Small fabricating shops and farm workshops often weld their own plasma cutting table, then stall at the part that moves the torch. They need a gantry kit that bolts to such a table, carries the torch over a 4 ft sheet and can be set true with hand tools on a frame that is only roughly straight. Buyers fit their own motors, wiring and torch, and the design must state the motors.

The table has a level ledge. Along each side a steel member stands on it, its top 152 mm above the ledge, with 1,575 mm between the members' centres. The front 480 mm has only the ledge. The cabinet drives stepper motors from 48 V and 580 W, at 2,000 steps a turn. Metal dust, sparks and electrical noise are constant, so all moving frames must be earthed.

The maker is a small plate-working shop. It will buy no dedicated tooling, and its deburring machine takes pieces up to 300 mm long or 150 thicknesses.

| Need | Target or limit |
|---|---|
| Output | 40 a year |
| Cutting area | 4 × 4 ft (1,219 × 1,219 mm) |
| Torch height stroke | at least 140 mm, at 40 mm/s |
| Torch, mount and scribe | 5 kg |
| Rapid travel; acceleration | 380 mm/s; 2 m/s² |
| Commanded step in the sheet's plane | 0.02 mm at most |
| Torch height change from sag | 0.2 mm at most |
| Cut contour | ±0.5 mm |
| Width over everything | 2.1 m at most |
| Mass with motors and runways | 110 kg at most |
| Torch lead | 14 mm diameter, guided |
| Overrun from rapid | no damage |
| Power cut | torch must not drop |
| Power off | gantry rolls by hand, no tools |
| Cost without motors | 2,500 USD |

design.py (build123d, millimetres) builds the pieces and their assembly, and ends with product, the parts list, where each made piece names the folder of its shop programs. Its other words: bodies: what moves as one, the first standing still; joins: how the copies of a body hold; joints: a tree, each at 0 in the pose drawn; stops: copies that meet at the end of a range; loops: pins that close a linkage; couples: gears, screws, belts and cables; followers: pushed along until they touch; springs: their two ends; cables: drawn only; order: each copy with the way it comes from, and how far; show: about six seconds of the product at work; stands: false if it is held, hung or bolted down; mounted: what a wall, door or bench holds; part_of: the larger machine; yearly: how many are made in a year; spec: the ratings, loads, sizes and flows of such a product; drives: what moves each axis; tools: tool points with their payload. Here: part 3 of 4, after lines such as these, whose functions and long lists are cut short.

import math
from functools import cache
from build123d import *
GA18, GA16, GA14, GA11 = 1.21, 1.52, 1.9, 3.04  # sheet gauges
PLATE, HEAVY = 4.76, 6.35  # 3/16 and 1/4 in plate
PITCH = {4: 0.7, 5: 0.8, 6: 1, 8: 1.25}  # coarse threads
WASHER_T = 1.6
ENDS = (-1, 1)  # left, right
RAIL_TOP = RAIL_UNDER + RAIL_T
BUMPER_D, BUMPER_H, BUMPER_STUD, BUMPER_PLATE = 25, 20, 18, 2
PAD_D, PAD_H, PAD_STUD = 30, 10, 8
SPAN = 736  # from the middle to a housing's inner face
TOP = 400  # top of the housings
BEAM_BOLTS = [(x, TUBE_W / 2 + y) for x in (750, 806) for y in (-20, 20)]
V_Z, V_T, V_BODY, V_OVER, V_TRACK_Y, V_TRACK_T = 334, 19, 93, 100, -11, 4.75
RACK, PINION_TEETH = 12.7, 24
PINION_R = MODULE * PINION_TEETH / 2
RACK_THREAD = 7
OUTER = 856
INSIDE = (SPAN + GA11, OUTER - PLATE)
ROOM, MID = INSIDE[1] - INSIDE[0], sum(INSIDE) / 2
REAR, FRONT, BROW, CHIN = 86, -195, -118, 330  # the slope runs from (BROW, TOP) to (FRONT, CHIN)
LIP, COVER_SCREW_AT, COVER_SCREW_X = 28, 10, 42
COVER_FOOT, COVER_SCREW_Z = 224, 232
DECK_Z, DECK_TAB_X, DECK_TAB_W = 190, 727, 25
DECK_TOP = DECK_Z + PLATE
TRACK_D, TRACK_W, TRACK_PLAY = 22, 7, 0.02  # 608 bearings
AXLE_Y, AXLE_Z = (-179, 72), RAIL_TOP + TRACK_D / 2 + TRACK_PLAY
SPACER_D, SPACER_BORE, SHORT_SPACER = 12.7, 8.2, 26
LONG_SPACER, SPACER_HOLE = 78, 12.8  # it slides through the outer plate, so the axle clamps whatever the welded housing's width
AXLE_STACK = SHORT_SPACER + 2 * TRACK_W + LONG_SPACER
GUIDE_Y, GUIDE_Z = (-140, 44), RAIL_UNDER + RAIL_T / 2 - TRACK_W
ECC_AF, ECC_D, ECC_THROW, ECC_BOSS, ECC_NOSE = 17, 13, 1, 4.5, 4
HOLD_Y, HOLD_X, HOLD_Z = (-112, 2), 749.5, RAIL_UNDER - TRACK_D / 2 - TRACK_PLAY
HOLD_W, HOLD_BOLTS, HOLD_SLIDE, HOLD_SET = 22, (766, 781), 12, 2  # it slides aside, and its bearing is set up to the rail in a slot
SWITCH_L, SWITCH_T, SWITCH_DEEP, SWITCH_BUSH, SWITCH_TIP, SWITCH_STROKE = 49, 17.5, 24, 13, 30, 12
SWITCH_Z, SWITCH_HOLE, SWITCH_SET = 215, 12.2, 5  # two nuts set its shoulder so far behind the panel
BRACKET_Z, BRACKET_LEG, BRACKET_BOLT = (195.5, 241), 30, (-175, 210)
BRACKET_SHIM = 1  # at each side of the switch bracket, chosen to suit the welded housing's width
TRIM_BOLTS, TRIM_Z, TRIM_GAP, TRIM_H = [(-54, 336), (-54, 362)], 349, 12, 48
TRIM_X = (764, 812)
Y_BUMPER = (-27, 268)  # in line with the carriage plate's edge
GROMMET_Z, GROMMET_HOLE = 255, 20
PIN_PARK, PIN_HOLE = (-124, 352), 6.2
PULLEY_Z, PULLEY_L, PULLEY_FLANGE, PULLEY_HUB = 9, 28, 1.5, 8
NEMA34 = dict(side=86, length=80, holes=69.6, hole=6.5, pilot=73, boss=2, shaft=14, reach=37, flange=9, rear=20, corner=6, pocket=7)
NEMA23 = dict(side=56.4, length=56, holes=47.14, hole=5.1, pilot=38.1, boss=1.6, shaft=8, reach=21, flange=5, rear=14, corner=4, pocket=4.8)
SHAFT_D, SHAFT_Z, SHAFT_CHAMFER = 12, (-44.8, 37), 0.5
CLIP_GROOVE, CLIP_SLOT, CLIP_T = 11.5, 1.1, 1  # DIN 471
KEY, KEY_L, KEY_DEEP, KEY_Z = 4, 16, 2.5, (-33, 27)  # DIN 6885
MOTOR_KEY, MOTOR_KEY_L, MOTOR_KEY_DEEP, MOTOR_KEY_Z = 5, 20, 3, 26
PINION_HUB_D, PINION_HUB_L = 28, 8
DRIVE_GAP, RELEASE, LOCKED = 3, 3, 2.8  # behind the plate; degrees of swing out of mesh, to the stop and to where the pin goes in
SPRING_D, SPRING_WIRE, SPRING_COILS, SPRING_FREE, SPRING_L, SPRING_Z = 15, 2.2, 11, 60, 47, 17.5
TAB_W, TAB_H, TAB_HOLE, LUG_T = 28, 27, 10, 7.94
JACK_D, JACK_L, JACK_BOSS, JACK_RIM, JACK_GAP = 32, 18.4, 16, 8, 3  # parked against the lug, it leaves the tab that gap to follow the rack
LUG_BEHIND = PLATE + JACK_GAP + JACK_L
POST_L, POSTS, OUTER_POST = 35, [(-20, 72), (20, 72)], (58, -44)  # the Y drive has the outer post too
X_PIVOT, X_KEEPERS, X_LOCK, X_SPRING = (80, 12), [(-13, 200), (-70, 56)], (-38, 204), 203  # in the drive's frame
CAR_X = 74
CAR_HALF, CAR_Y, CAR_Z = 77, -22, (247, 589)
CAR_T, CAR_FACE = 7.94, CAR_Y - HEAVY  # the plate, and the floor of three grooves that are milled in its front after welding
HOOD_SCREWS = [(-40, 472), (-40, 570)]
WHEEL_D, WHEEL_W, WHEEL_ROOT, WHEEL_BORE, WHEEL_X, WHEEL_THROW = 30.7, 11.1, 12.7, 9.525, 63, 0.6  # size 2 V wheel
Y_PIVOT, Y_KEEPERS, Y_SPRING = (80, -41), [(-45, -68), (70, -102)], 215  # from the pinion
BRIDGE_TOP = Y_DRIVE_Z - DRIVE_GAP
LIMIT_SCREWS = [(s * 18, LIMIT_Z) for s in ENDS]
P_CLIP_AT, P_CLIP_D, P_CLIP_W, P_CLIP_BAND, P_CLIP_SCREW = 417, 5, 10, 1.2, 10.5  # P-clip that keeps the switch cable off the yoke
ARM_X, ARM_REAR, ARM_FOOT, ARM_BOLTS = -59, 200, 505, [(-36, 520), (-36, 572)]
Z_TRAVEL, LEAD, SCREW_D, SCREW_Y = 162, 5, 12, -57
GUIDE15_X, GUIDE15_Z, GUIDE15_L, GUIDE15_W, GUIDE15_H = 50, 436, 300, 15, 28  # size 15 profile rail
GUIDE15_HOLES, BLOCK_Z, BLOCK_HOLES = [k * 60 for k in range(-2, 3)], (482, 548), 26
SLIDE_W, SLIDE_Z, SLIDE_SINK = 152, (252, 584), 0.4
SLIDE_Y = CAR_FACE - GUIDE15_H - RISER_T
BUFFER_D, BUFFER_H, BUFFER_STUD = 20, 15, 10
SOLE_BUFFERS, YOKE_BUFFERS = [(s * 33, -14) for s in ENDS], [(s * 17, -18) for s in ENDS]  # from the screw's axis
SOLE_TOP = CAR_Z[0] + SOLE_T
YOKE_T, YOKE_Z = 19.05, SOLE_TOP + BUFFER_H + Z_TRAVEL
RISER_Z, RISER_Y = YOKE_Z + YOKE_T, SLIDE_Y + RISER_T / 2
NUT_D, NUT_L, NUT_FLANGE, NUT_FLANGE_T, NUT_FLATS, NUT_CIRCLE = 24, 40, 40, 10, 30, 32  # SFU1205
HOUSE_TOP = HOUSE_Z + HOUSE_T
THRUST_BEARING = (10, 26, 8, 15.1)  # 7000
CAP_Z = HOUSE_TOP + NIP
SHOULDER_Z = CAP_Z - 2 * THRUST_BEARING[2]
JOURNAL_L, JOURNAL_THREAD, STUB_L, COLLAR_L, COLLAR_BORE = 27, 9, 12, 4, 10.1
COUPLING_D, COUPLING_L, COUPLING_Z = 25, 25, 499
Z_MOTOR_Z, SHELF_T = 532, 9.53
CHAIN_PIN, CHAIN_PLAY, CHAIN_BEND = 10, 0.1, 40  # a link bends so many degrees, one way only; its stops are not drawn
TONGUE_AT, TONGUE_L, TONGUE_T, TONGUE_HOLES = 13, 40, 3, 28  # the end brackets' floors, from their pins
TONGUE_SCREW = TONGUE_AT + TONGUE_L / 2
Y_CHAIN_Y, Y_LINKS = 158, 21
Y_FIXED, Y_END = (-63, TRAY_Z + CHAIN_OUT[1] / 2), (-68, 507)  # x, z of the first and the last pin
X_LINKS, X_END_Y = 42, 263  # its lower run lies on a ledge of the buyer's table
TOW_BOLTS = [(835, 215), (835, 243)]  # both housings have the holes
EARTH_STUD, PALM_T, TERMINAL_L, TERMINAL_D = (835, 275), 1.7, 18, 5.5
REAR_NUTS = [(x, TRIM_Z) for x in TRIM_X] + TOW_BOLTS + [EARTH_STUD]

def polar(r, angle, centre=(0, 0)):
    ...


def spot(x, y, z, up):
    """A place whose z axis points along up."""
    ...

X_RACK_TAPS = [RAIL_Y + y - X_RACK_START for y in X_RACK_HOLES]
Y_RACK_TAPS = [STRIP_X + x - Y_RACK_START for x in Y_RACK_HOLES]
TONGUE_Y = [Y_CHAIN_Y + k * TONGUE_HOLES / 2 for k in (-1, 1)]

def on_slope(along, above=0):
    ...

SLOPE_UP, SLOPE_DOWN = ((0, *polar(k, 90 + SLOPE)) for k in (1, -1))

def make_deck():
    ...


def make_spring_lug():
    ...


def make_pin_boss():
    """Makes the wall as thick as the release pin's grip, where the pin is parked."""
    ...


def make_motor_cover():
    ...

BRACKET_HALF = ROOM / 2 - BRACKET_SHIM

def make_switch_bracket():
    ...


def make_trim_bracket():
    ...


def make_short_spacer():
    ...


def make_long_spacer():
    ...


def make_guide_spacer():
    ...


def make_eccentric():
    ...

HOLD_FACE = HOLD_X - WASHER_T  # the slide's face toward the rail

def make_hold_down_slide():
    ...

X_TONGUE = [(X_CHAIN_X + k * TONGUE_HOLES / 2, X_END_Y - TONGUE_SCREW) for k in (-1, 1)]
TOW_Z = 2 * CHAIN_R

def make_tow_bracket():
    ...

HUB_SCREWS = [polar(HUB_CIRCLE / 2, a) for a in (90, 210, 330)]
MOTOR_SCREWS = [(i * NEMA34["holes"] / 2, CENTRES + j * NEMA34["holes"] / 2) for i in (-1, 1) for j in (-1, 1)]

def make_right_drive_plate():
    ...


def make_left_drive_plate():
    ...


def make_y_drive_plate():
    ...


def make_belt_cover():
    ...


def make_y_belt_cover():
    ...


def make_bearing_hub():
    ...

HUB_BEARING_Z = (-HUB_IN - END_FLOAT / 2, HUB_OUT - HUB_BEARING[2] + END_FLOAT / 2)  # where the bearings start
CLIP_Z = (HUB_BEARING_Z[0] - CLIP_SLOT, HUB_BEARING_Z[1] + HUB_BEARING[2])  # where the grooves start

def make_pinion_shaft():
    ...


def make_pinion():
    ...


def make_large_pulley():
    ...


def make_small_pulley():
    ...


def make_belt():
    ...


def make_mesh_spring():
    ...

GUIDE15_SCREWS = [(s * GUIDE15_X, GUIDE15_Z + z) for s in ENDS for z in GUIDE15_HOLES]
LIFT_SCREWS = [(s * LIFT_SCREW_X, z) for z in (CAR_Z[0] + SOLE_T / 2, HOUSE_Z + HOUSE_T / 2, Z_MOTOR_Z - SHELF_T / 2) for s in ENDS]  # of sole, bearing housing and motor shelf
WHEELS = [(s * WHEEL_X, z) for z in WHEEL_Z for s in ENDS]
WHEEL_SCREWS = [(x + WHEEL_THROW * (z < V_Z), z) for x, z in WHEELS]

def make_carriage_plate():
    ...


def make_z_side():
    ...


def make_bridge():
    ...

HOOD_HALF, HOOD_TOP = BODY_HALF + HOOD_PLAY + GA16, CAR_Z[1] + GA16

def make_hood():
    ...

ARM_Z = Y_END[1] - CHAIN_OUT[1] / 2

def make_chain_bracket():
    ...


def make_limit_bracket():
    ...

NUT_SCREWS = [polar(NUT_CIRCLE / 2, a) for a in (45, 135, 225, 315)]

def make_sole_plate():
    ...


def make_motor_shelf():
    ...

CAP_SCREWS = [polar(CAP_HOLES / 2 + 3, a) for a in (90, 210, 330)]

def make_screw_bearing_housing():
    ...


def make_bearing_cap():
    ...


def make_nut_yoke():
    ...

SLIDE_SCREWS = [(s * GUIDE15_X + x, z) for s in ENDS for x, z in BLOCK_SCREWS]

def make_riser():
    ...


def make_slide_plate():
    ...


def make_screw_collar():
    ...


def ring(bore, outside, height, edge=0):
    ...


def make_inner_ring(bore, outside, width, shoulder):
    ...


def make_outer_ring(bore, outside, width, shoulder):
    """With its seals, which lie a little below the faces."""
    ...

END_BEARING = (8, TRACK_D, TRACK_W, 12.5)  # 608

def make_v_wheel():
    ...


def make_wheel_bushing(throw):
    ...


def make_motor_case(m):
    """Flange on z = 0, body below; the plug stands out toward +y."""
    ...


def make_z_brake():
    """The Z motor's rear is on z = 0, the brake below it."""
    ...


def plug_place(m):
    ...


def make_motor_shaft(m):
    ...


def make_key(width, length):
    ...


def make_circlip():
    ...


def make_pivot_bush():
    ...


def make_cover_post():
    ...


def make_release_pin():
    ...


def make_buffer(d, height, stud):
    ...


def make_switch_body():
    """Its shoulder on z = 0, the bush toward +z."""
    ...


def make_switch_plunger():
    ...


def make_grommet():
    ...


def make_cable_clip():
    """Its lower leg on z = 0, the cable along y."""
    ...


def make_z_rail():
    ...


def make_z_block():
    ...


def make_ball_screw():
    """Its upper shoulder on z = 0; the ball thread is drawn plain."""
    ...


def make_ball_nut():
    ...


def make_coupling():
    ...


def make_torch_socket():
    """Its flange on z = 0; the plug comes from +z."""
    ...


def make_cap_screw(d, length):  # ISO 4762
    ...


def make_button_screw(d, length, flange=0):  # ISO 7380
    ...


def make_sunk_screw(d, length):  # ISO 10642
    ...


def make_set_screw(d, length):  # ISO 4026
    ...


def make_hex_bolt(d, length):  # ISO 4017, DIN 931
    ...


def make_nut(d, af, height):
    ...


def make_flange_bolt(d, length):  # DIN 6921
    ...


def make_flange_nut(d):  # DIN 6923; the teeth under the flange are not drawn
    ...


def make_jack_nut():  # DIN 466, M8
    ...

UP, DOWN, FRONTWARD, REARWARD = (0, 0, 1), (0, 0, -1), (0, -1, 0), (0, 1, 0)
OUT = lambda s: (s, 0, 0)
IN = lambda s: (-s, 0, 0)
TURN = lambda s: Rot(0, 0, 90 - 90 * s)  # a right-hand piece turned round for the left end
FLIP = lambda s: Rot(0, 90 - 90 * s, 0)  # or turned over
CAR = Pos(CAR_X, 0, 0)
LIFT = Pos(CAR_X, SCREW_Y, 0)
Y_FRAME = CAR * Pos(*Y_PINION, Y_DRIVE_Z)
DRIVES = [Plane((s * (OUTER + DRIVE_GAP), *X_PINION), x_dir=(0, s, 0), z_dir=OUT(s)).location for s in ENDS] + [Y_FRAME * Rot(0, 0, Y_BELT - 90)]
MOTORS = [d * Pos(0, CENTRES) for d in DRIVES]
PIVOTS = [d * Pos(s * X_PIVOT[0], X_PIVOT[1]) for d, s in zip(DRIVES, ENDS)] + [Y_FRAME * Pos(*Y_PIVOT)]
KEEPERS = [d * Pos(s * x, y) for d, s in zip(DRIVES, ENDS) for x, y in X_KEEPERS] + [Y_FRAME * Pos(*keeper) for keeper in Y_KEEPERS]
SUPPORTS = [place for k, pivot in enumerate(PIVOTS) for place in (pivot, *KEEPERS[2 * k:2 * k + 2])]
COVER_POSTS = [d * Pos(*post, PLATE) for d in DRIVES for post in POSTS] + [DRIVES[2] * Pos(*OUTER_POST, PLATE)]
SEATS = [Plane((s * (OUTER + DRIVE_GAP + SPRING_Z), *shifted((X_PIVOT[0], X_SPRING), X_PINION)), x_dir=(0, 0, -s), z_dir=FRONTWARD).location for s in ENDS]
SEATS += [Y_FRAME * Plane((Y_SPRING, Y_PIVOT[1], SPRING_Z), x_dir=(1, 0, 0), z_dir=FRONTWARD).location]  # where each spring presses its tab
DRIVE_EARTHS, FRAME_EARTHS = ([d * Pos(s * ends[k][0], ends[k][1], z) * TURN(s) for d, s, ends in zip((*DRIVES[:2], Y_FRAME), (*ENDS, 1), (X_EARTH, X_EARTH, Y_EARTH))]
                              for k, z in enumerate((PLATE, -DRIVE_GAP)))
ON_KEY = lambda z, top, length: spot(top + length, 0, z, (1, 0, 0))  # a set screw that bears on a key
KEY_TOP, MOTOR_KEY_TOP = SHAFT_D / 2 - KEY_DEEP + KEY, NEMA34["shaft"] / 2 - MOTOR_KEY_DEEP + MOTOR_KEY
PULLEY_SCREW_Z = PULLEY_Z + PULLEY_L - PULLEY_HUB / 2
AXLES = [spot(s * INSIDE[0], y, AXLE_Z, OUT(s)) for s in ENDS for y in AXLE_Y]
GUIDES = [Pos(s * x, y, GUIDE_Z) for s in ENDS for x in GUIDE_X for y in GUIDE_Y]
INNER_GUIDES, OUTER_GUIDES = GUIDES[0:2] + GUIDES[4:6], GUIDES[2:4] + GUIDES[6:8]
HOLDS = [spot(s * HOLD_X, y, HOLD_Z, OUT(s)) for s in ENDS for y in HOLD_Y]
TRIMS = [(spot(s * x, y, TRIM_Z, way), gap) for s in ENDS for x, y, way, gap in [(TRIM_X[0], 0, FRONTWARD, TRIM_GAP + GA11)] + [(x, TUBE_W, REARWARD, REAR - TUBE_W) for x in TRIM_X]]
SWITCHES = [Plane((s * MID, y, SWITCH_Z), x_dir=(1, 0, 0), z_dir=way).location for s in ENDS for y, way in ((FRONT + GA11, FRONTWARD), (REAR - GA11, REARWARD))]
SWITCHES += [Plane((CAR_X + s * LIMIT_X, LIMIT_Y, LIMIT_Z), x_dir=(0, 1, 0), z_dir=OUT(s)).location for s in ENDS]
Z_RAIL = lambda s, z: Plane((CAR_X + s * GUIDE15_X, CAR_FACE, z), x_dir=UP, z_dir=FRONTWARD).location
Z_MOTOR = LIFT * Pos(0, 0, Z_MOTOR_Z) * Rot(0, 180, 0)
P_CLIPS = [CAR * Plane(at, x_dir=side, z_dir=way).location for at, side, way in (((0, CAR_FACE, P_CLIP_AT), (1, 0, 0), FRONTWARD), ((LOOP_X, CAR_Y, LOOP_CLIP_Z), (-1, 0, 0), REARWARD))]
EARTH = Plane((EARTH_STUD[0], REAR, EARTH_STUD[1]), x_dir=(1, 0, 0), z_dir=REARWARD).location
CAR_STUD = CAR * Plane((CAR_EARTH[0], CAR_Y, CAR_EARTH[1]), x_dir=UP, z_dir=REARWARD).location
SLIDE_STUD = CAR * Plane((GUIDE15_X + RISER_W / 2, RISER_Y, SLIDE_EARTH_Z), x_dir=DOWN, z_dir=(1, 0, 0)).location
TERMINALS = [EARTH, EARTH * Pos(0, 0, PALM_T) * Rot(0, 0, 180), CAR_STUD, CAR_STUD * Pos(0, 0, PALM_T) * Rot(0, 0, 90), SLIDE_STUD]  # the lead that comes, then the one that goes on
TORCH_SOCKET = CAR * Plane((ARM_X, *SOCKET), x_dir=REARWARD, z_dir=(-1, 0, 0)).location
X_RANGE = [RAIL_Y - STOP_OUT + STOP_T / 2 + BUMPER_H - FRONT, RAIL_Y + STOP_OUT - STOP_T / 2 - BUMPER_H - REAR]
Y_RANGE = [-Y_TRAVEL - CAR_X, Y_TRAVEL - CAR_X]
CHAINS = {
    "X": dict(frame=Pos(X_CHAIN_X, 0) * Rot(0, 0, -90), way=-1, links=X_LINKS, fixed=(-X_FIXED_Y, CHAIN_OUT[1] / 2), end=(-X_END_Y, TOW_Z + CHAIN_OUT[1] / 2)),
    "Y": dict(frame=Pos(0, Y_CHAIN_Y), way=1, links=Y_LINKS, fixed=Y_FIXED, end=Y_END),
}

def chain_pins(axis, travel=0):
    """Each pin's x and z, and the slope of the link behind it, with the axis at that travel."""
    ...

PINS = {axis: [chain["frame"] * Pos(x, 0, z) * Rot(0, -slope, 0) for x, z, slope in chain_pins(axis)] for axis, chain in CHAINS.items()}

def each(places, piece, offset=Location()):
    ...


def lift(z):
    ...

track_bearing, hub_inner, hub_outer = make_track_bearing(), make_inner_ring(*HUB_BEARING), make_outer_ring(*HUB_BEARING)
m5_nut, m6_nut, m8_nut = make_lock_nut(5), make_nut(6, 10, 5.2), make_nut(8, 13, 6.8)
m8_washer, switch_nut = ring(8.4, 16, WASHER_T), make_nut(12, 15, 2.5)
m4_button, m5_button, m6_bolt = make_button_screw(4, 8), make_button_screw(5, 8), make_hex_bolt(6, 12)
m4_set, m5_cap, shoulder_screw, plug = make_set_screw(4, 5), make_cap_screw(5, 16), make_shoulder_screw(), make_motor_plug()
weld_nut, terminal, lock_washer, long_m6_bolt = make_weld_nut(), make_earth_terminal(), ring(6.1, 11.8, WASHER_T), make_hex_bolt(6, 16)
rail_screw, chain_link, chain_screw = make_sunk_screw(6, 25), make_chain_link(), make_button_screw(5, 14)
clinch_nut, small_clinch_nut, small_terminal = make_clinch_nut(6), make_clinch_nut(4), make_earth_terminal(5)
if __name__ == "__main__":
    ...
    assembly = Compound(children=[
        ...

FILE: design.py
        *each([spot(s * x, REAR - GA11, z, FRONTWARD) for s in ENDS for x, z in REAR_NUTS], clinch_nut),  # Housing clinch nut
        *each([Pos(s * MID, 0, DECK_Z + PLATE / 2) * FLIP(s) for s in ENDS], make_deck()),  # Deck
        *each(SEATS, make_spring_lug(), Pos(0, -SPRING_Z - DRIVE_GAP, -LUG_BEHIND - LUG_T / 2)),  # Spring lug
        *each([spot(s * INSIDE[1], *PIN_PARK, IN(s)) for s in ENDS], make_pin_boss()),  # Pin boss
        *each([Pos(s * x, y, TOP) for s in ENDS for x, y in BEAM_BOLTS], m8_washer),  # Beam washer
        *each([Pos(s * x, y, TOP + WASHER_T) for s in ENDS for x, y in BEAM_BOLTS], make_hex_bolt(8, 16)),  # Beam bolt
        *each([Pos(s * MID, 0) for s in ENDS], make_motor_cover()),  # Motor cover
        *each([spot(s * MID + k * COVER_SCREW_X, *on_slope(COVER_SCREW_AT, GA18), SLOPE_UP) for s in ENDS for k in (-1, 1)], m4_button),  # Upper cover screw
        *each([spot(s * MID + k * COVER_SCREW_X, *on_slope(COVER_SCREW_AT, -GA11), SLOPE_DOWN) for s in ENDS for k in (-1, 1)], small_clinch_nut),  # Upper cover clinch nut
        *each([spot(s * MID + k * COVER_SCREW_X, FRONT - GA18, COVER_SCREW_Z, FRONTWARD) for s in ENDS for k in (-1, 1)], m4_button),  # Lower cover screw
        *each([spot(s * MID + k * COVER_SCREW_X, FRONT + GA11, COVER_SCREW_Z, REARWARD) for s in ENDS for k in (-1, 1)], small_clinch_nut),  # Lower cover clinch nut
        *each([Pos(s * MID, 0) for s in ENDS], make_switch_bracket()),  # Switch bracket
        *each([spot(s * MID + k * (BRACKET_HALF - GA11), *BRACKET_BOLT, IN(k)) for s in ENDS for k in (-1, 1)], clinch_nut),  # Bracket clinch nut
        *each([spot(s * MID + k * BRACKET_HALF, *BRACKET_BOLT, OUT(k)) for s in ENDS for k in (-1, 1)], ring(6.1, 12, BRACKET_SHIM)),  # Bracket shim
        *each([spot(s * x, *BRACKET_BOLT, way) for s in ENDS for x, way in ((SPAN, IN(s)), (OUTER, OUT(s)))], long_m6_bolt),  # Bracket bolt, thread lock
        *each([Pos(s * INSIDE[0], 0, TRIM_Z) * FLIP(s) for s in ENDS], make_trim_bracket()),  # Trim bracket
        *each([spot(s * (INSIDE[0] + GA11), y, z, OUT(s)) for s in ENDS for y, z in TRIM_BOLTS], clinch_nut),  # Trim bracket clinch nut
        *each([spot(s * TRIM_X[0], -TRIM_GAP, TRIM_Z, REARWARD) for s in ENDS], clinch_nut),  # Trim screw clinch nut
        *each([spot(s * SPAN, y, z, IN(s)) for s in ENDS for y, z in TRIM_BOLTS], m6_bolt),  # Trim bracket bolt, thread lock
        *each([p for p, _ in TRIMS], make_set_screw(6, 25), lift(25)),  # Trim screw
        *each([p * lift(gap) for p, gap in TRIMS], m6_nut),  # Trim nut
        *each([spot(s * SPAN, *Y_BUMPER, IN(s)) for s in ENDS], make_buffer(PAD_D, PAD_H, PAD_STUD)),  # Y bumper
        *each([spot(s * INSIDE[0], *Y_BUMPER, OUT(s)) for s in ENDS], clinch_nut),  # Y bumper nut
        *each([spot(s * MID, REAR, GROMMET_Z, REARWARD) for s in ENDS], make_grommet()),  # Grommet
        Pos(MID, 0) * make_tow_bracket(),  # Tow bracket-1
        *each([spot(x, REAR + PLATE, z, REARWARD) for x, z in TOW_BOLTS], m6_bolt),  # Tow bolt, thread lock
        *each([Pos(x, y, TOW_Z + TONGUE_T) for x, y in X_TONGUE], chain_screw),  # Tow screw
        *each([spot(x, y, TOW_Z - PLATE, DOWN) for x, y in X_TONGUE], m5_nut),  # Tow nut
        *each(TERMINALS[:2], terminal),  # Earth terminal
        EARTH * lift(2 * PALM_T) * lock_washer,  # Earth washer-1
        EARTH * lift(2 * PALM_T + WASHER_T) * long_m6_bolt,  # Earth bolt-1
        # track bearings: 8 carry, 16 guide, 4 hold down
        *each(AXLES, make_short_spacer()),  # Short spacer
        *each([p * lift(SHORT_SPACER + k * TRACK_W) for p in AXLES for k in (0, 1)], track_bearing),  # Carrying bearing
        *each(AXLES, make_long_spacer(), lift(AXLE_STACK - LONG_SPACER)),  # Long spacer
        *each(AXLES, make_hex_bolt(8, 130), lift(-GA11) * Rot(180, 0, 0)),  # Axle bolt
        *each(AXLES, m8_nut, lift(AXLE_STACK)),  # Axle nut
        *each([p * lift(k * TRACK_W) for p in GUIDES for k in (0, 1)], track_bearing),  # Guide bearing
        *each(INNER_GUIDES, make_eccentric(), Pos(0, ECC_THROW, 2 * TRACK_W)),  # Eccentric
        *each(OUTER_GUIDES, make_guide_spacer(), lift(2 * TRACK_W)),  # Guide spacer
        *each(GUIDES, make_cap_screw(8, 55), Rot(180, 0, 0)),  # Guide bolt
        *each(INNER_GUIDES, make_flange_nut(8), lift(DECK_TOP - GUIDE_Z)),  # Guide nut
        *each(OUTER_GUIDES, weld_nut, lift(DECK_TOP - GUIDE_Z)),  # Guide weld nut
        *each([Pos(s * HOLD_FACE, y, DECK_Z) * TURN(s) for s in ENDS for y in HOLD_Y], make_hold_down_slide()),  # Hold-down slide
        *each([spot(s * x, y, DECK_Z - GA11, DOWN) for s in ENDS for y in HOLD_Y for x in HOLD_BOLTS], clinch_nut),  # Slide clinch nut
        *each(HOLDS, track_bearing),  # Hold-down bearing
        *each(HOLDS, m8_washer, lift(-WASHER_T)),  # Hold-down washer
        *each(HOLDS, make_button_screw(8, 20), lift(TRACK_W)),  # Hold-down axle screw
        *each(HOLDS, m8_nut, lift(-WASHER_T - GA11) * Rot(180, 0, 0)),  # Hold-down nut
        *each([Pos(s * x, y, DECK_TOP) for s in ENDS for y in HOLD_Y for x in HOLD_BOLTS], make_flange_bolt(6, 12)),  # Slide clamp bolt
        # belt drives: left, right, Y
        DRIVES[0] * make_left_drive_plate(),  # Left drive plate-1
        DRIVES[1] * make_right_drive_plate(),  # Right drive plate-1
        Y_FRAME * make_y_drive_plate(),  # Y drive plate-1
        *each(DRIVES, make_bearing_hub()),  # Bearing hub
        *each([d * Pos(x, y, PLATE) for d in DRIVES for x, y in HUB_SCREWS], make_button_screw(4, 12)),  # Hub screw
        *each([d * lift(z) for d in DRIVES for z in HUB_BEARING_Z], hub_outer),  # Hub bearing outer ring
        *each([d * lift(z) for d in DRIVES for z in HUB_BEARING_Z], hub_inner),  # Hub bearing inner ring
        *each(DRIVES, make_pinion_shaft()),  # Pinion shaft
        *each([d * lift(z + (CLIP_SLOT - CLIP_T) / 2) for d in DRIVES for z in CLIP_Z], make_circlip()),  # Circlip
        *each([d * Pos(SHAFT_D / 2 - KEY_DEEP, 0, z) for d in DRIVES for z in KEY_Z], make_key(KEY, KEY_L)),  # Shaft key
        *each(DRIVES, make_pinion(), lift(SHAFT_Z[0])),  # Pinion
        *each(DRIVES, m4_set, ON_KEY(SHAFT_Z[0] + RACK + PINION_HUB_L / 2, KEY_TOP, 5)),  # Pinion set screw, thread lock
        *each(DRIVES, make_large_pulley(), lift(PULLEY_Z)),  # Large pulley
        *each(DRIVES, m4_set, ON_KEY(PULLEY_SCREW_Z, KEY_TOP, 5)),  # Large pulley set screw, thread lock
        *each(MOTORS, make_motor_case(NEMA34)),  # Stepper motor
        *each(MOTORS, plug, plug_place(NEMA34)),  # Stepper plug
        *each(MOTORS, make_motor_shaft(NEMA34)),  # Stepper shaft
        *each([d * spot(x, y, -NEMA34["flange"], DOWN) for d in DRIVES for x, y in MOTOR_SCREWS], make_cap_screw(6, 25)),  # Motor screw
        *each([d * Pos(x, y, PLATE) for d in DRIVES for x, y in MOTOR_SCREWS], make_flange_nut(6)),  # Motor nut
        *each(MOTORS, make_key(MOTOR_KEY, MOTOR_KEY_L), Pos(NEMA34["shaft"] / 2 - MOTOR_KEY_DEEP, 0, MOTOR_KEY_Z)),  # Motor key
        *each(MOTORS, make_small_pulley(), lift(PULLEY_Z)),  # Small pulley
        *each(MOTORS, m4_set, ON_KEY(PULLEY_SCREW_Z, MOTOR_KEY_TOP, 5)),  # Small pulley set screw, thread lock
        *each(DRIVES, make_belt(), lift(PULLEY_Z + (PULLEY_L - PULLEY_HUB) / 2)),  # Timing belt
        *each(PIVOTS, make_pivot_bush()),  # Pivot bush
        *each(KEEPERS, ring(10.2, 20, DRIVE_GAP), lift(-DRIVE_GAP)),  # Thrust washer
        *each(SUPPORTS, ring(10.2, 20, 2), lift(PLATE)),  # Pivot washer
        *each(PIVOTS, shoulder_screw, lift(-DRIVE_GAP)),  # Pivot screw
        *each(KEEPERS, shoulder_screw, lift(-DRIVE_GAP)),  # Keeper screw
        *each(SUPPORTS, weld_nut, lift(-DRIVE_GAP - PLATE) * Rot(180, 0, 0)),  # Pivot nut, thread lock
        *each(SEATS, make_mesh_spring()),  # Mesh spring
        *each(SEATS, m8_washer, lift(SPRING_L)),  # Spring washer
        *each(SEATS, make_hex_bolt(8, 100), lift(SPRING_L + WASHER_T)),  # Spring bolt
        *each(SEATS, make_jack_nut(), lift(-PLATE - JACK_GAP) * Rot(180, 0, 0)),  # Jack nut
        *each(SEATS, m8_nut, lift(-LUG_BEHIND - LUG_T) * Rot(180, 0, 0)),  # Spring lock nut
        *each(COVER_POSTS, make_cover_post()),  # Cover post
        *each(DRIVES[:2], make_belt_cover(), lift(PLATE + POST_L)),  # Belt cover
        DRIVES[2] * lift(PLATE + POST_L) * make_y_belt_cover(),  # Y belt cover-1
        *each(COVER_POSTS, m5_button, lift(POST_L + GA18)),  # Belt cover screw
        *each([Plane((s * OUTER, *PIN_PARK), x_dir=(0, s, 0), z_dir=OUT(s)).location for s in ENDS], make_release_pin()),  # Release pin
        *each(DRIVE_EARTHS, small_terminal),  # Drive earth terminal
        *each(FRAME_EARTHS, small_terminal),  # Frame earth terminal
        *each(DRIVE_EARTHS, m5_button, lift(PALM_T)),  # Drive earth screw, thread lock
        *each(FRAME_EARTHS, m5_button, lift(PALM_T)),  # Frame earth screw, thread lock
        # home and limit switches: left front and rear, right front and rear, Y left and right
        *each(SWITCHES, make_switch_body(), lift(-SWITCH_SET)),  # Limit switch
        *each(SWITCHES, make_switch_plunger(), lift(-SWITCH_SET)),  # Switch plunger
        *each(SWITCHES, switch_nut, Rot(180, 0, 0)),  # Switch setting nut
        *each(SWITCHES, switch_nut, lift(GA11)),  # Switch nut
        # cross carriage
        CAR * Pos(0, CAR_Y) * make_carriage_plate(),  # Carriage plate-1
        *each([CAR * Pos(s * (CAR_HALF + GA14 / 2), 0) for s in ENDS], make_z_side()),  # Z side
        CAR * lift(BRIDGE_TOP - PLATE) * make_bridge(),  # Bridge-1
        CAR * make_hood(),  # Hood-1
        *each([CAR * spot(s * HOOD_HALF, y, z, OUT(s)) for s in ENDS for y, z in HOOD_SCREWS], m4_button),  # Hood screw
        *each([CAR * spot(s * CAR_HALF, y, z, IN(s)) for s in ENDS for y, z in HOOD_SCREWS], small_clinch_nut),  # Hood clinch nut
        *each(P_CLIPS, make_cable_clip()),  # Cable clip
        *each(P_CLIPS, m4_button, Pos(P_CLIP_SCREW, 0, 2 * P_CLIP_BAND)),  # Cable clip screw, thread lock
        CAR * make_chain_bracket(),  # Chain bracket-1
        *each([CAR * spot(x, CAR_Y + PLATE, z, REARWARD) for x, z in ARM_BOLTS], m6_bolt),  # Chain bracket bolt, thread lock
        *each([Pos(Y_END[0] + TONGUE_SCREW, y, ARM_Z + TONGUE_T) for y in TONGUE_Y], chain_screw),  # Chain end screw
        *each([spot(Y_END[0] + TONGUE_SCREW, y, ARM_Z - PLATE, DOWN) for y in TONGUE_Y], m5_nut),  # Chain end nut
        TORCH_SOCKET * make_torch_socket(),  # Torch socket-1
        TORCH_SOCKET * lift(-PLATE) * Rot(180, 0, 0) * make_nut(16, 19, 3),  # Torch socket nut-1
        *each(TERMINALS[2:4], terminal),  # Carriage earth terminal
        CAR_STUD * lift(2 * PALM_T) * lock_washer,  # Carriage earth washer-1
        CAR_STUD * lift(2 * PALM_T + WASHER_T) * m6_bolt,  # Carriage earth bolt-1
        CAR * make_limit_bracket(),  # Limit bracket-1
        *each([CAR * spot(x, CAR_Y + GA11, z, REARWARD) for x, z in LIMIT_SCREWS], m5_button),  # Limit bracket screw, thread lock
        *each([CAR * spot(x, V_TRACK_Y, z, REARWARD) for x, z in WHEELS], make_v_wheel()),  # V wheel
        *each([CAR * Pos(x, CAR_Y, z) * Rot(-90, 0, 0) for x, z in WHEELS[:2]], make_wheel_bushing(0)),  # Wheel bushing
        *each([CAR * Pos(x, CAR_Y, z) * Rot(-90, 0, 0) for x, z in WHEELS[2:]], make_wheel_bushing(WHEEL_THROW)),  # Eccentric wheel bushing
        *each([CAR * spot(x, V_TRACK_Y + WHEEL_W / 2, z, REARWARD) for x, z in WHEEL_SCREWS], make_button_screw(6, 25, 6.8)),  # Wheel screw
        # torch lift
        *each([Z_RAIL(s, GUIDE15_Z) for s in ENDS], make_z_rail()),  # Z rail
        *each([Z_RAIL(s, z) for s in ENDS for z in BLOCK_Z], make_z_block()),  # Z guide block
        *each([CAR * spot(x, CAR_FACE - 9.7, z, FRONTWARD) for x, z in GUIDE15_SCREWS], make_cap_screw(4, 14)),  # Z rail screw
        LIFT * lift(SOLE_TOP) * make_sole_plate(),  # Sole plate-1
        LIFT * lift(HOUSE_TOP) * make_screw_bearing_housing(),  # Screw bearing housing-1
        LIFT * lift(Z_MOTOR_Z) * make_motor_shelf(),  # Motor shelf-1
        *each([CAR * spot(x, CAR_Y, z, REARWARD) for x, z in LIFT_SCREWS], m5_cap),  # Lift screw
        LIFT * lift(CAP_Z) * make_bearing_cap(),  # Bearing cap-1
        *each([LIFT * Pos(x, y, CAP_Z + GA11) for x, y in CAP_SCREWS], make_button_screw(4, 10)),  # Cap screw
        *each([LIFT * lift(SHOULDER_Z + k * THRUST_BEARING[2]) for k in (0, 1)], make_outer_ring(*THRUST_BEARING)),  # Screw bearing outer ring
        *each([LIFT * lift(SHOULDER_Z + k * THRUST_BEARING[2]) for k in (0, 1)], make_inner_ring(*THRUST_BEARING)),  # Screw bearing inner ring
        LIFT * lift(SOLE_TOP - TRACK_W) * make_outer_ring(*END_BEARING),  # End bearing outer ring-1
        LIFT * lift(SOLE_TOP - TRACK_W) * make_inner_ring(*END_BEARING),  # End bearing inner ring-1
        LIFT * lift(SHOULDER_Z) * make_ball_screw(),  # Ball screw-1
        LIFT * lift(YOKE_Z) * make_ball_nut(),  # Ball nut-1
        LIFT * lift(CAP_Z) * make_screw_collar(),  # Screw collar-1
        LIFT * lift(CAP_Z + COLLAR_L) * make_nut(10, 16, 5),  # Screw lock nut, thread lock-1
        LIFT * lift(COUPLING_Z) * make_coupling(),  # Coupling-1
        Z_MOTOR * make_motor_case(NEMA23),  # Z motor-1
        Z_MOTOR * plug_place(NEMA23) * plug,  # Z motor plug-1
        Z_MOTOR * make_motor_shaft(NEMA23),  # Z motor shaft-1
        Z_MOTOR * lift(-NEMA23["length"]) * make_z_brake(),  # Z brake-1
        *each([LIFT * Pos(*polar(NEMA23["holes"] * math.sqrt(0.5), a), Z_MOTOR_Z + NEMA23["flange"]) for a in (45, 135, 225, 315)], make_cap_screw(4, 14)),  # Z motor screw

        LIFT * lift(YOKE_Z) * make_nut_yoke(),  # Nut yoke-1
        *each([LIFT * spot(x, y, YOKE_Z - NUT_FLANGE_T, DOWN) for x, y in NUT_SCREWS], make_button_screw(4, 20)),  # Ball nut screw
        *each([CAR * Pos(s * GUIDE15_X, RISER_Y, RISER_Z) for s in ENDS], make_riser()),  # Riser
        *each([CAR * spot(s * GUIDE15_X, RISER_Y, YOKE_Z, DOWN) for s in ENDS], make_cap_screw(5, 30)),  # Yoke screw
        *each([LIFT * Pos(x, y, z) for places, z in ((SOLE_BUFFERS, SOLE_TOP), (YOKE_BUFFERS, RISER_Z)) for x, y in places], make_buffer(BUFFER_D, BUFFER_H, BUFFER_STUD)),  # Z buffer
        SLIDE_STUD * terminal,  # Slide earth terminal-1
        SLIDE_STUD * lift(PALM_T) * make_button_screw(6, 12),  # Slide earth screw, thread lock-1
        CAR * Pos(0, SLIDE_Y) * make_slide_plate(),  # Slide plate-1
        *each([CAR * spot(x, SLIDE_Y - HEAVY + SLIDE_SINK, z, FRONTWARD) for x, z in SLIDE_SCREWS], make_sunk_screw(4, 40)),  # Slide screw
    ])


# ================================================================ product
STEEL, SHEET, ALUMINIUM = "mild steel S235", "steel DC01", "aluminium 6061-T6"
BLACK, BLUE, ZINC, OXIDE = "black paint", "#1f5fe8 paint", "zinc steel", "blackened steel"


def made(material, finish, *names):
    return {name: {"folder": name.lower().replace(" ", "_").replace("-", "_"), "material": material, "finish": finish} for name in names}


def standard(code, finish, *names):
    return {name: {"bought": code, "finish": finish} for name in names}


def unit(what, material, finish, grams, *threads, **more):
    return {"bought": what, "material": material, "finish": finish, "grams": grams, **({"threads": list(threads)} if threads else {}), **more}


def thread(male, d, start, end, pitch=None):
    return {"male": male, "d": d, "pitch": pitch or PITCH[d], "from": list(start), "to": list(end)}


def set_screw_hole(z, inside):
    return thread(False, 4, (inside, 0, z), (PINION_HUB_D / 2, 0, z))


def rack_holes(taps):
    return [thread(False, 4, (x, 0, 0), (x, 0, RACK_THREAD)) for x in taps]


def share(piece, k=0, n=1):
    """The n copies of a piece that belong to the k-th end, drive or switch."""
    return [f"{piece}-{k * n + i + 1}" for i in range(n)]


def shares(k, counts):
    return [copy for piece, n in counts.items() for copy in share(piece, k, n)]


def ones(k, *pieces):
    return shares(k, dict.fromkeys(pieces, 1))


def origin(place):
    return [round(v, 3) for v in place.position]


def heading(place, way=UP):
    return [round(v, 5) for v in (place * Pos(*way)).position - place.position]


BIG_MOTOR = "stepper motor NEMA 34, 86 x 80, 4.5 N m, 5.5 A, keyed shaft 14, with plug"
SMALL_MOTOR = "stepper motor NEMA 23, 56 x 56, 1.2 N m, 2.8 A, shaft 8, with enclosed spring-applied brake 1 N m, 24 V 0.3 A, 50 x 40, and plug"
BALL_SCREW = "ball screw and nut 12 x 5, thread 214 long, ends machined"
GUIDE15 = "profile rail 15 with two carriages, standard, 300 long, 11.4 kN"
V_RAIL = "double-edge V guide rail, size 2, 100 wide, 1470 long, aluminium with hardened steel tracks"
SWITCH = "plunger limit switch with long overtravel, normally closed, panel bush M12 x 1, stroke 12, 24 V 5 A"
THRUST = "angular contact bearing 7000, 10 x 26 x 8, sealed"
M12_SOCKET = "panel socket M12, A-coded, 4 poles, 250 V 4 A, front mount, with its M16 x 1.5 nut"
STUD = lambda length: thread(True, 6, (0, 0, 0), (0, 0, -length))
TAPPED = lambda d, height: thread(False, d, (0, 0, 0), (0, 0, height))

PIECES = {
    **made(STEEL, BLUE, "Main tube", "Nut plate", "Tray arm"),
    **made(STEEL, BLACK, "Stand tube", "Stand foot", "Inner plate", "Outer plate", "Left housing top", "Right housing top", "Deck", "Spring lug", "Pin boss",
           "Switch bracket", "Trim bracket", "Tow bracket", "Hold-down slide", "Left drive plate", "Right drive plate", "Y drive plate",
           "Carriage plate", "Bridge", "Chain bracket", "Limit bracket"),
    **made(SHEET, BLACK, "Chain tray", "Motor cover", "Belt cover", "Y belt cover", "Z side", "Hood"),
    **made(STEEL, "bright steel", "Side rail", "Stand nut bar"),
    **made(STEEL, ZINC, "Bearing cap"),
    **made("free-cutting steel 11SMnPb30", ZINC, "Short spacer", "Long spacer", "Guide spacer", "Eccentric", "Screw collar"),
    **made("steel C45", "bright steel", "Pinion shaft"),
    **made("spring steel", "bright steel", "Mesh spring"),
    **made(ALUMINIUM, "aluminium", "End stop", "Rack strip", "Bearing hub", "Sole plate", "Screw bearing housing", "Motor shelf", "Nut yoke", "Riser", "Slide plate",
           "V rail nut bar", "Strip nut bar", "Tray nut bar"),
    "Stepper motor": unit(BIG_MOTOR, "laminated steel", BLACK, 2252),
    "Stepper plug": unit(BIG_MOTOR, "PA6", "black plastic", 3),
    "Stepper shaft": unit(BIG_MOTOR, "stainless steel 303", "ground steel", 48),
    "Z motor": unit(SMALL_MOTOR, "laminated steel", BLACK, 690),
    "Z motor plug": unit(SMALL_MOTOR, "PA6", "black plastic", 3),
    "Z brake": unit(SMALL_MOTOR, "mild steel", BLACK, 350),
    "Z motor shaft": unit(SMALL_MOTOR, "stainless steel 303", "ground steel", 10),
    "X rack": unit("gear rack 16 DP, 20 degrees, 1/2 in square, 265 teeth, tapped M4", "steel C45", OXIDE, 1444, *rack_holes(X_RACK_TAPS)),
    "Y rack": unit("gear rack 16 DP, 20 degrees, 1/2 in square, 270 teeth, tapped M4", "steel C45", OXIDE, 1470, *rack_holes(Y_RACK_TAPS)),
    "Pinion": unit("spur gear 16 DP, 20 degrees, 24 teeth, hardened, bore 12, keyway", "steel C45", OXIDE, 130, set_screw_hole(RACK + PINION_HUB_L / 2, KEY_TOP + 0.3)),
    "Large pulley": unit("timing pulley HTD 5M, 72 teeth, 15 mm belt, no flanges, bore 12, keyway", "aluminium", "black anodised aluminium", 207, set_screw_hole(PULLEY_L - PULLEY_HUB / 2, KEY_TOP + 0.3)),
    "Small pulley": unit("timing pulley HTD 5M, 18 teeth, 15 mm belt, two flanges, bore 14, keyway", "aluminium", "black anodised aluminium", 30, set_screw_hole(PULLEY_L - PULLEY_HUB / 2, MOTOR_KEY_TOP + 0.3)),
    "Timing belt": unit("timing belt HTD 5M, 15 wide, endless, 500 long, 100 teeth", "rubber", "black rubber", 25, flexible=True),
    "V rail": unit(V_RAIL, "aluminium 6063-T6", "aluminium", 3863),
    "V rail track": unit(V_RAIL, "hardened shaft steel", "ground steel", 373),
    "V wheel": unit("V guide wheel, size 2, double-row ball bearing, sealed", "bearing steel", "ground steel", 38),
    "Wheel bushing": unit("fixed bushing for V guide wheel, size 2", "stainless steel 303", "stainless steel", 10),
    "Eccentric wheel bushing": unit("eccentric bushing for V guide wheel, size 2", "stainless steel 303", "stainless steel", 10),
    "Z rail": unit(GUIDE15, "bearing steel", "ground steel", 435),
    "Z guide block": unit(GUIDE15, "bearing steel", "ground steel", 180,
                          *[thread(False, 4, (*p, GUIDE15_H), (*p, GUIDE15_H - 5)) for p in [(i * BLOCK_HOLES / 2, j * BLOCK_HOLES / 2) for i in (-1, 1) for j in (-1, 1)]]),
    "Ball screw": unit(BALL_SCREW, "bearing steel", "bright steel", 215, thread(True, 10, (0, 0, JOURNAL_L - JOURNAL_THREAD), (0, 0, JOURNAL_L), 1)),
    "Ball nut": unit(BALL_SCREW, "bearing steel", "grey steel", 137),
    "Screw bearing outer ring": unit(THRUST, "bearing steel", "ground steel", 14),
    "Screw bearing inner ring": unit(THRUST, "bearing steel", "ground steel", 5),
    "Coupling": unit("jaw coupling 25 x 25, bores 8 and 8, clamp hubs, 5 N m", "aluminium", "aluminium", 27),
    **dict.fromkeys(("X chain link", "Y chain link", "Chain fixed end", "Chain moving end"), unit("cable chain 25.4 x 50.8 inside, pitch 46, radius 75, with dividers and shelves, end brackets with tie combs", "PA6-GF30", "black plastic", 36)),
    "Connector": unit("rectangular connector in a surface housing, keyed, 32 poles of 250 V 10 A and an earth contact for 6 mm2", "PA6-GF30", "black plastic", 150),
    "Torch socket": unit(M12_SOCKET, "brass", "nickel", 21, thread(True, 16, (0, 0, 0), (0, 0, -15), 1.5)),
    "Torch socket nut": unit(M12_SOCKET, "brass", "nickel", 2.8, thread(False, 16, (0, 0, 0), (0, 0, 3), 1.5)),
    "Limit switch": unit(SWITCH, "PBT-GF30", "black plastic", 35, thread(True, 12, (0, 0, 0), (0, 0, SWITCH_BUSH), 1)),
    "Switch plunger": unit(SWITCH, "stainless steel 303", "stainless steel", 3),
    **dict.fromkeys(("Switch nut", "Switch setting nut"), unit("thin panel nut M12x1, hexagon 15, 2.5 thick, brass", "brass", "nickel", 1.7, thread(False, 12, (0, 0, 0), (0, 0, 2.5), 1))),
    "Cable clip": unit("nylon P-clip 5 mm, 10 wide, M4, black", "PA6", "black plastic", 0.6, flexible=True),
    **dict.fromkeys(("Earth terminal", "Carriage earth terminal", "Slide earth terminal"), unit("bare ring terminal 6 mm2, M6", "copper, tinned", "tin", 2.1)),
    **dict.fromkeys(("Drive earth terminal", "Frame earth terminal"), unit("bare ring terminal 6 mm2, M5", "copper, tinned", "tin", 2.1)),
    **dict.fromkeys(("Earth washer", "Carriage earth washer"), unit("spring lock washer M6, DIN 127 B, 6.1 x 11.8 x 1.6", "zinc steel", ZINC, 0.86)),
    "X bumper": unit("rubber buffer mount 25 x 20 M6, stud 18 mm and tapped hole", "rubber", "black rubber", 28.5, STUD(BUMPER_STUD)),
    "Y bumper": unit("rubber buffer 30 x 10, 70 Shore A, stud M6 x 8", "rubber", "black rubber", 19, STUD(PAD_STUD)),
    "Z buffer": unit("rubber buffer 20 x 15, 70 Shore A, stud M6 x 10", "rubber", "black rubber", 12, STUD(BUFFER_STUD)),
    "Bracket shim": unit("shim ring 6 x 12 x 1, steel, DIN 988", "steel strip, cold rolled", "bright steel", 0.66),
    **dict.fromkeys(("Pivot nut, thread lock", "Guide weld nut"), unit("square weld nut M8, DIN 928", "mild steel", BLACK, 7.3, TAPPED(8, 6.5))),
    "Guide nut": unit("serrated flange nut M8, class 8, zinc plated, DIN 6923", "steel, class 8", ZINC, 7.9, TAPPED(8, 8)),
    "Motor nut": unit("serrated flange nut M6, class 8, zinc plated, DIN 6923", "steel, class 8", ZINC, 3.8, TAPPED(6, 6)),
    "Slide clamp bolt": unit("hex flange bolt M6 x 12, class 8.8, zinc plated, DIN 6921", "steel, class 8.8", ZINC, 7.5, thread(True, 6, (0, 0, -2), (0, 0, -12))),
    "Grommet": unit("snap-in rubber grommet, hole 20, bore 15, panel 3", "rubber", "black rubber", 2, flexible=True),
    "Circlip": unit("shaft circlip DIN 471 12 x 1, groove 11.5 x 1.1", "spring steel", OXIDE, 0.5, flexible=True),
    "Shaft key": unit("parallel key 4 x 4 x 16 with round ends, DIN 6885", "steel C45", "bright steel", 1.9),
    "Motor key": unit("parallel key 5 x 5 x 20 with round ends, DIN 6885", "steel C45", "bright steel", 3.7),
    "Pivot bush": unit("flanged sintered bush 10 x 16 x 7.5, flange 22 x 3", "sintered bronze", "bronze", 10),
    "Thrust washer": unit("sintered bronze thrust washer 10 x 20 x 3", "sintered bronze", "bronze", 5),
    "Pivot washer": unit("sintered bronze thrust washer 10 x 20 x 2", "sintered bronze", "bronze", 3.3),
    **dict.fromkeys(("Pivot screw", "Keeper screw"), unit("shoulder screw 10 x 10, M8, ISO 7379, 12.9", "alloy steel 12.9", OXIDE, 20.4, thread(True, 8, (0, 0, 0), (0, 0, -13)))),
    "Cover post": unit("male-female hexagon standoff M5 x 35 + 6, 8 across flats, steel", "steel", ZINC, 14.5,
                       thread(True, 5, (0, 0, 0), (0, 0, -6)), thread(False, 5, (0, 0, POST_L), (0, 0, POST_L - 10))),
    "Release pin": unit("detent pin 6 x 13 with ring, stainless", "stainless steel 304", "stainless steel", 8),
    **standard("BEARING 608", "ground steel", "Carrying bearing", "Guide bearing", "Hold-down bearing", "End bearing outer ring", "End bearing inner ring"),
    **standard("BEARING 6001", "ground steel", "Hub bearing outer ring", "Hub bearing inner ring"),
    **standard("ISO4762 M4x14", OXIDE, "Z rail screw", "Z motor screw"),
    **standard("ISO4762 M5x16", OXIDE, "Lift screw"),
    **standard("ISO4762 M5x25", OXIDE, "V rail screw"),
    **standard("ISO4762 M5x30", OXIDE, "Yoke screw"),
    **standard("ISO4762 M6x25", OXIDE, "Motor screw"),
    **standard("ISO4762 M6x65", OXIDE, "Stop screw"),
    **standard("ISO4762 M8x55", OXIDE, "Guide bolt"),
    **standard("ISO7380 M4x8", ZINC, "Upper cover screw"),
    **standard("ISO7380 M4x8", OXIDE, "Lower cover screw", "Hood screw", "Cable clip screw, thread lock"),
    **standard("ISO7380 M4x10", OXIDE, "Cap screw"),
    **standard("ISO7380 M4x12", OXIDE, "Hub screw"),
    **standard("ISO7380 M4x20", OXIDE, "Ball nut screw"),
    **standard("ISO7380 M5x8", ZINC, "Belt cover screw", "Limit bracket screw, thread lock", "Drive earth screw, thread lock", "Frame earth screw, thread lock"),
    **standard("ISO7380 M5x12", OXIDE, "Tray screw, thread lock"),
    **standard("ISO7380 M5x14", ZINC, "Chain anchor screw", "Chain end screw", "Tow screw"),
    **standard("ISO7380 M5x16", OXIDE, "Strip screw"),
    **standard("ISO7380 M6x12", ZINC, "Slide earth screw, thread lock"),
    **standard("ISO7380 M8x20", OXIDE, "Hold-down axle screw"),
    "Wheel screw": unit("flanged button head screw ISO 7380-2 M6 x 25", "alloy steel 10.9", OXIDE, 7.2, thread(True, 6, (0, 0, 0), (0, 0, -25))),
    **standard("ISO10642 M4x10", OXIDE, "Y rack screw", "Nut bar screw, thread lock"),
    **standard("ISO10642 M4x18", ZINC, "X rack screw"),
    **standard("ISO10642 M4x40", ZINC, "Slide screw"),
    **standard("ISO10642 M6x25", ZINC, "Side rail screw"),
    "Table screw": {"bought": "ISO10642 M6x25", "finish": ZINC, "hosted": True},
    **standard("ISO4017 M6x12", ZINC, "Trim bracket bolt, thread lock", "Tow bolt, thread lock", "Chain bracket bolt, thread lock", "Carriage earth bolt"),
    **standard("ISO4017 M6x16", ZINC, "Bracket bolt, thread lock", "Earth bolt"),
    **standard("ISO4017 M8x16", ZINC, "Beam bolt"),
    **standard("ISO4017 M8x100", ZINC, "Spring bolt"),
    "Axle bolt": unit("hexagon bolt DIN 931 M8 x 130, 8.8, thread 28 long", "steel 8.8", ZINC, 56, thread(True, 8, (0, 0, -102), (0, 0, -130))),
    **standard("ISO4026 M4x5", OXIDE, "Pinion set screw, thread lock", "Large pulley set screw, thread lock", "Small pulley set screw, thread lock"),
    **standard("ISO4026 M6x25", OXIDE, "Trim screw"),
    **standard("ISO7040 M5", ZINC, "Chain anchor nut", "Chain end nut", "Tow nut"),
    **standard("ISO4032 M6", ZINC, "Trim nut"),
    **standard("ISO4032 M8", ZINC, "Axle nut", "Spring lock nut", "Hold-down nut"),
    **standard("DIN466 M8", ZINC, "Jack nut"),
    **standard("ISO4035 M10x1", ZINC, "Screw lock nut, thread lock"),
    **standard("CLINCH M4", "bright steel", "Upper cover clinch nut", "Lower cover clinch nut", "Hood clinch nut"),
    **standard("CLINCH M6", "bright steel", "Housing clinch nut", "Bracket clinch nut", "Trim bracket clinch nut", "Trim screw clinch nut", "Slide clinch nut", "Y bumper nut"),
    **standard("ISO7089 M8", ZINC, "Beam washer", "Hold-down washer", "Spring washer"),
}

# ---------------------------------------------------------------- what moves as one
SIDES, DRIVE_NAMES = ("Left", "Right"), ("left", "right", "Y")
CARRIERS = ("gantry", "gantry", "carriage")  # of the three drives
DRIVE_PLATES = ("Left drive plate-1", "Right drive plate-1", "Y drive plate-1")
BELT_COVERS = ("Belt cover-1", "Belt cover-2", "Y belt cover-1")
RACKS = ("X rack-1", "X rack-2", "Y rack-1")
SWITCH_NAMES = ("left front", "left rear", "right front", "right rear", "Y left", "Y right")
STRIKERS = share("End stop", 0, 4) + share("Inner plate", 0, 2)
BEAM = {"Main tube": 1, "Nut plate": 2, "V rail": 1, "V rail track": 2, "V rail screw": 36, "Rack strip": 1, "Y rack": 1, "Y rack screw": 9, "Strip screw": 8,
        "Chain tray": 2, "Tray screw, thread lock": 8, "Chain anchor screw": 2, "Chain anchor nut": 2, "Left housing top": 1, "Right housing top": 1,
        "Tow bracket": 1, "Tow bolt, thread lock": 2, "Tow screw": 2, "Tow nut": 2, "Earth terminal": 2, "Earth washer": 1, "Earth bolt": 1,
        "Tray arm": 4, "V rail nut bar": 2, "Strip nut bar": 1, "Tray nut bar": 1, "Nut bar screw, thread lock": 8}
HOUSING = {"Inner plate": 1, "Outer plate": 1, "Deck": 1, "Beam washer": 4, "Beam bolt": 4, "Motor cover": 1, "Upper cover screw": 2, "Lower cover screw": 2,
           "Switch bracket": 1, "Bracket bolt, thread lock": 2, "Trim bracket": 1, "Trim bracket bolt, thread lock": 2, "Trim screw": 3, "Trim nut": 3, "Y bumper": 1, "Grommet": 1,
           "Short spacer": 2, "Carrying bearing": 4, "Long spacer": 2, "Axle bolt": 2, "Axle nut": 2, "Guide bearing": 8, "Eccentric": 2, "Guide spacer": 2,
           "Guide bolt": 4, "Guide weld nut": 2, "Guide nut": 2, "Hold-down slide": 2, "Hold-down bearing": 2, "Hold-down washer": 2, "Hold-down axle screw": 2,
           "Hold-down nut": 2, "Slide clamp bolt": 4, "Release pin": 1, "Pin boss": 1,
           "Housing clinch nut": 5, "Bracket clinch nut": 2, "Trim bracket clinch nut": 2, "Trim screw clinch nut": 1, "Slide clinch nut": 4,
           "Upper cover clinch nut": 2, "Lower cover clinch nut": 2, "Y bumper nut": 1, "Bracket shim": 2}
DRIVE_MOUNT = {"Spring lug": 1, "Thrust washer": 2, "Pivot washer": 3, "Pivot screw": 1, "Keeper screw": 2, "Pivot nut, thread lock": 3, "Mesh spring": 1, "Spring washer": 1,
               "Spring bolt": 1, "Spring lock nut": 1, "Limit switch": 2, "Switch nut": 2, "Switch setting nut": 2,
               "Frame earth terminal": 1, "Frame earth screw, thread lock": 1}
SWING = {"Bearing hub": 1, "Hub screw": 3, "Hub bearing outer ring": 2, "Stepper motor": 1, "Stepper plug": 1, "Motor screw": 4, "Motor nut": 4, "Timing belt": 1, "Pivot bush": 1,
         "Cover post": 2, "Belt cover screw": 2, "Drive earth terminal": 1, "Drive earth screw, thread lock": 1}
OUTER_POSTS = ([], [], ["Cover post-7", "Belt cover screw-7"])
PINION = {"Pinion shaft": 1, "Hub bearing inner ring": 2, "Circlip": 2, "Shaft key": 2, "Pinion": 1, "Pinion set screw, thread lock": 1, "Large pulley": 1, "Large pulley set screw, thread lock": 1}
CARRIAGE = {"Carriage plate": 1, "Z side": 2, "Bridge": 1, "Motor shelf": 1, "Hood": 1, "Hood screw": 4, "Chain bracket": 1, "Chain bracket bolt, thread lock": 2, "Chain end screw": 2,
            "Limit bracket": 1, "Limit bracket screw, thread lock": 2, "V wheel": 4, "Wheel bushing": 2, "Eccentric wheel bushing": 2, "Wheel screw": 4, "Z rail": 2, "Z rail screw": 10,
            "Sole plate": 1, "Screw bearing housing": 1, "Lift screw": 6, "Bearing cap": 1, "Cap screw": 3, "Screw bearing outer ring": 2, "End bearing outer ring": 1,
            "Z motor": 1, "Z motor plug": 1, "Z brake": 1, "Z motor screw": 4, "Z buffer": 2, "Hood clinch nut": 4, "Chain end nut": 2, "Cable clip": 2, "Cable clip screw, thread lock": 2,
            "Torch socket": 1, "Torch socket nut": 1, "Carriage earth terminal": 2, "Carriage earth washer": 1, "Carriage earth bolt": 1}
SLIDE = {"Slide plate": 1, "Slide screw": 16, "Riser": 2, "Z guide block": 4, "Nut yoke": 1, "Yoke screw": 2, "Ball nut": 1, "Ball nut screw": 4,
         "Slide earth terminal": 1, "Slide earth screw, thread lock": 1}
Z_SCREW = {"Ball screw": 1, "Screw bearing inner ring": 2, "End bearing inner ring": 1, "Screw collar": 1, "Screw lock nut, thread lock": 1, "Coupling": 1, "Z motor shaft": 1}

BODIES = {
    "table": share("Side rail", 0, 2),
    "gantry": shares(0, BEAM) + ["Chain moving end-1", "Chain fixed end-2"] + [copy for k in (0, 1) for copy in shares(k, HOUSING) + shares(k, DRIVE_MOUNT)],
    "carriage": shares(0, CARRIAGE) + shares(2, DRIVE_MOUNT) + ["Chain moving end-2"],
    "slide": shares(0, SLIDE) + share("Z buffer", 1, 2),
    "Z screw": shares(0, Z_SCREW),
    **{f"{name} drive": [DRIVE_PLATES[k], BELT_COVERS[k]] + shares(k, SWING) + OUTER_POSTS[k] for k, name in enumerate(DRIVE_NAMES)},
    **{f"{name} jack": share("Jack nut", k) for k, name in enumerate(DRIVE_NAMES)},
    **{f"{name} pinion": shares(k, PINION) for k, name in enumerate(DRIVE_NAMES)},
    **{f"{name} rotor": ones(k, "Stepper shaft", "Motor key", "Small pulley", "Small pulley set screw, thread lock") for k, name in enumerate(DRIVE_NAMES)},
    **{f"{name} plunger": share("Switch plunger", k) for k, name in enumerate(SWITCH_NAMES)},
    **{f"{axis} link {k + 1}": share(f"{axis} chain link", k) for axis, chain in CHAINS.items() for k in range(chain["links"])},
}
CHAIN_BODIES = {axis: [first, *[f"{axis} link {k + 1}" for k in range(CHAINS[axis]["links"])], last] for axis, first, last in (("X", "table", "gantry"), ("Y", "gantry", "carriage"))}


# The welds are MIG fillets, made before the paint; the weld nuts are tacked on a centring screw.
# The release pin's ball catches behind the boss, where it is parked; its other place, through drive plate and housing, is not listed
def housing_joins(k):
    inner, outer, deck, lug, boss, tube, grommet, pin = ones(k, "Inner plate", "Outer plate", "Deck", "Spring lug", "Pin boss", "Stand tube", "Grommet", "Release pin")
    top = f"{SIDES[k]} housing top-1"
    seams = [(top, inner), (top, outer), (top, deck), (deck, inner), (deck, outer), (lug, outer), (boss, outer), (f"Nut plate-{k + 1}", "Main tube-1")]
    seams += [(nut, deck) for nut in share("Guide weld nut", k, 2)] + [(nut, outer) for nut in share("Pivot nut, thread lock", k, 3)]
    clinched = {top: shares(k, {"Housing clinch nut": 5, "Upper cover clinch nut": 2}), inner: share("Y bumper nut", k), f"Z side-{k + 1}": share("Hood clinch nut", k, 2),
                f"Switch bracket-{k + 1}": shares(k, {"Bracket clinch nut": 2, "Lower cover clinch nut": 2}),
                f"Trim bracket-{k + 1}": shares(k, {"Trim bracket clinch nut": 2, "Trim screw clinch nut": 1}),
                **{f"Hold-down slide-{i + 1}": share("Slide clinch nut", i, 2) for i in (2 * k, 2 * k + 1)}}
    return ([[*pair, "weld"] for pair in seams + [(foot, tube) for foot in share("Stand foot", k, 2)]] + [[grommet, top, "snap"], [pin, boss, "snap"]]
            + [[nut, sheet, "press"] for sheet, nuts in clinched.items() for nut in nuts])


def drive_joins(k):
    shaft, bush = ones(k, "Pinion shaft", "Pivot bush")
    return ([[bush, DRIVE_PLATES[k], "press"]] + [[copy, shaft, "press"] for copy in share("Hub bearing inner ring", k, 2)]
            + [[copy, shaft, "snap"] for copy in share("Circlip", k, 2)])


JOINS = [join for k in (0, 1) for join in housing_joins(k)] + [join for k in range(3) for join in drive_joins(k)] + [
    *[[copy, "Carriage plate-1", "weld"] for copy in ("Z side-1", "Z side-2", "Bridge-1")],
    *[[copy, "Bridge-1", "weld"] for copy in ["Spring lug-3", *share("Pivot nut, thread lock", 2, 3)]],
    *[[arm, "Main tube-1", "weld"] for arm in share("Tray arm", 0, 4)],
    ["End bearing inner ring-1", "Ball screw-1", "press"],
    ["Coupling-1", "Ball screw-1", "clamp"], ["Coupling-1", "Z motor shaft-1", "clamp"],
]

# ---------------------------------------------------------------- joints
SHAFT_AXES, SWING_AXES = ((1, 0, 0), (1, 0, 0), UP), ((1, 0, 0), (1, 0, 0), DOWN)
PINION_TURN = math.degrees(1 / PINION_R)  # degrees a millimetre
JACK_ARMS = [arm - JACK_BOSS / 2 for arm in (X_SPRING - X_PIVOT[1], X_SPRING - X_PIVOT[1], Y_SPRING - Y_PIVOT[0])]  # from each pivot to where its jack nut bears
JACK_TURNS = [math.floor((JACK_GAP + arm * math.radians(RELEASE)) / PITCH[8] * 360) for arm in JACK_ARMS]


def joint(name, kind, on, moves, at, axis, travel=None):
    return {"name": name, "type": kind, "on": on, "moves": moves, "at": list(at), "axis": list(axis), **({"range": travel} if travel else {})}


CLOSING_PIN = {"X": X_LINKS - 6, "Y": Y_LINKS - 5}  # the links before it hang on the fixed end, those after it on the moving end


def chain_bends(axis, travel=0):
    slopes = [180] + [slope for *_, slope in chain_pins(axis, travel)]
    return [a - b for a, b in zip(slopes, slopes[1:])]


def chain_joints(axis):
    bodies, bends, closing = CHAIN_BODIES[axis], chain_bends(axis), CLOSING_PIN[axis]
    pins = [(k, k, k + 1, REARWARD) for k in range(closing)] + [(k, k + 1, k, FRONTWARD) for k in range(len(bends) - 1, closing, -1)]
    return [{**joint(f"{axis} chain {k}", "hinge", bodies[a], bodies[b], origin(PINS[axis][k]), heading(PINS[axis][k], way), [-bends[k], CHAIN_BEND - bends[k]]), "limp": True}
            for k, a, b, way in pins]


JOINTS = [
    joint("X", "slide", "table", "gantry", (0, sum(AXLE_Y) / 2, RAIL_TOP), REARWARD, X_RANGE),
    joint("Y", "slide", "gantry", "carriage", (CAR_X, V_TRACK_Y, V_Z), (1, 0, 0), Y_RANGE),
    joint("Z", "slide", "carriage", "slide", (CAR_X, CAR_FACE - GUIDE15_H / 2, sum(BLOCK_Z) / 2), UP, [-Z_TRAVEL, 0]),
    joint("Z screw", "hinge", "carriage", "Z screw", (CAR_X, SCREW_Y, SHOULDER_Z), UP),
    *[joint(f"{name} release", "hinge", CARRIERS[k], f"{name} drive", origin(PIVOTS[k]), SWING_AXES[k], [0, RELEASE]) for k, name in enumerate(DRIVE_NAMES)],
    # Ten turns of a jack nut, or eight on Y, push its drive through the release; the two moves are listed one after the other
    *[{**joint(f"{name} jack", "screw", CARRIERS[k], f"{name} jack", origin(SEATS[k]), heading(SEATS[k]), [0, JACK_TURNS[k]]), "pitch": PITCH[8],
       "after": {f"{name} release": RELEASE}, "holds_by": ones(k, "Jack nut", "Spring lug")} for k, name in enumerate(DRIVE_NAMES)],
    *[joint(f"{name} pinion", "hinge", f"{name} drive", f"{name} pinion", origin(DRIVES[k]), SHAFT_AXES[k]) for k, name in enumerate(DRIVE_NAMES)],
    *[joint(f"{name} rotor", "hinge", f"{name} drive", f"{name} rotor", origin(MOTORS[k]), SHAFT_AXES[k]) for k, name in enumerate(DRIVE_NAMES)],
    *[joint(f"{name} plunger", "slide", CARRIERS[k // 2], f"{name} plunger", origin(SWITCHES[k]), heading(SWITCHES[k]), [-SWITCH_STROKE, 0]) for k, name in enumerate(SWITCH_NAMES)],
    *chain_joints("X"), *chain_joints("Y"),
]
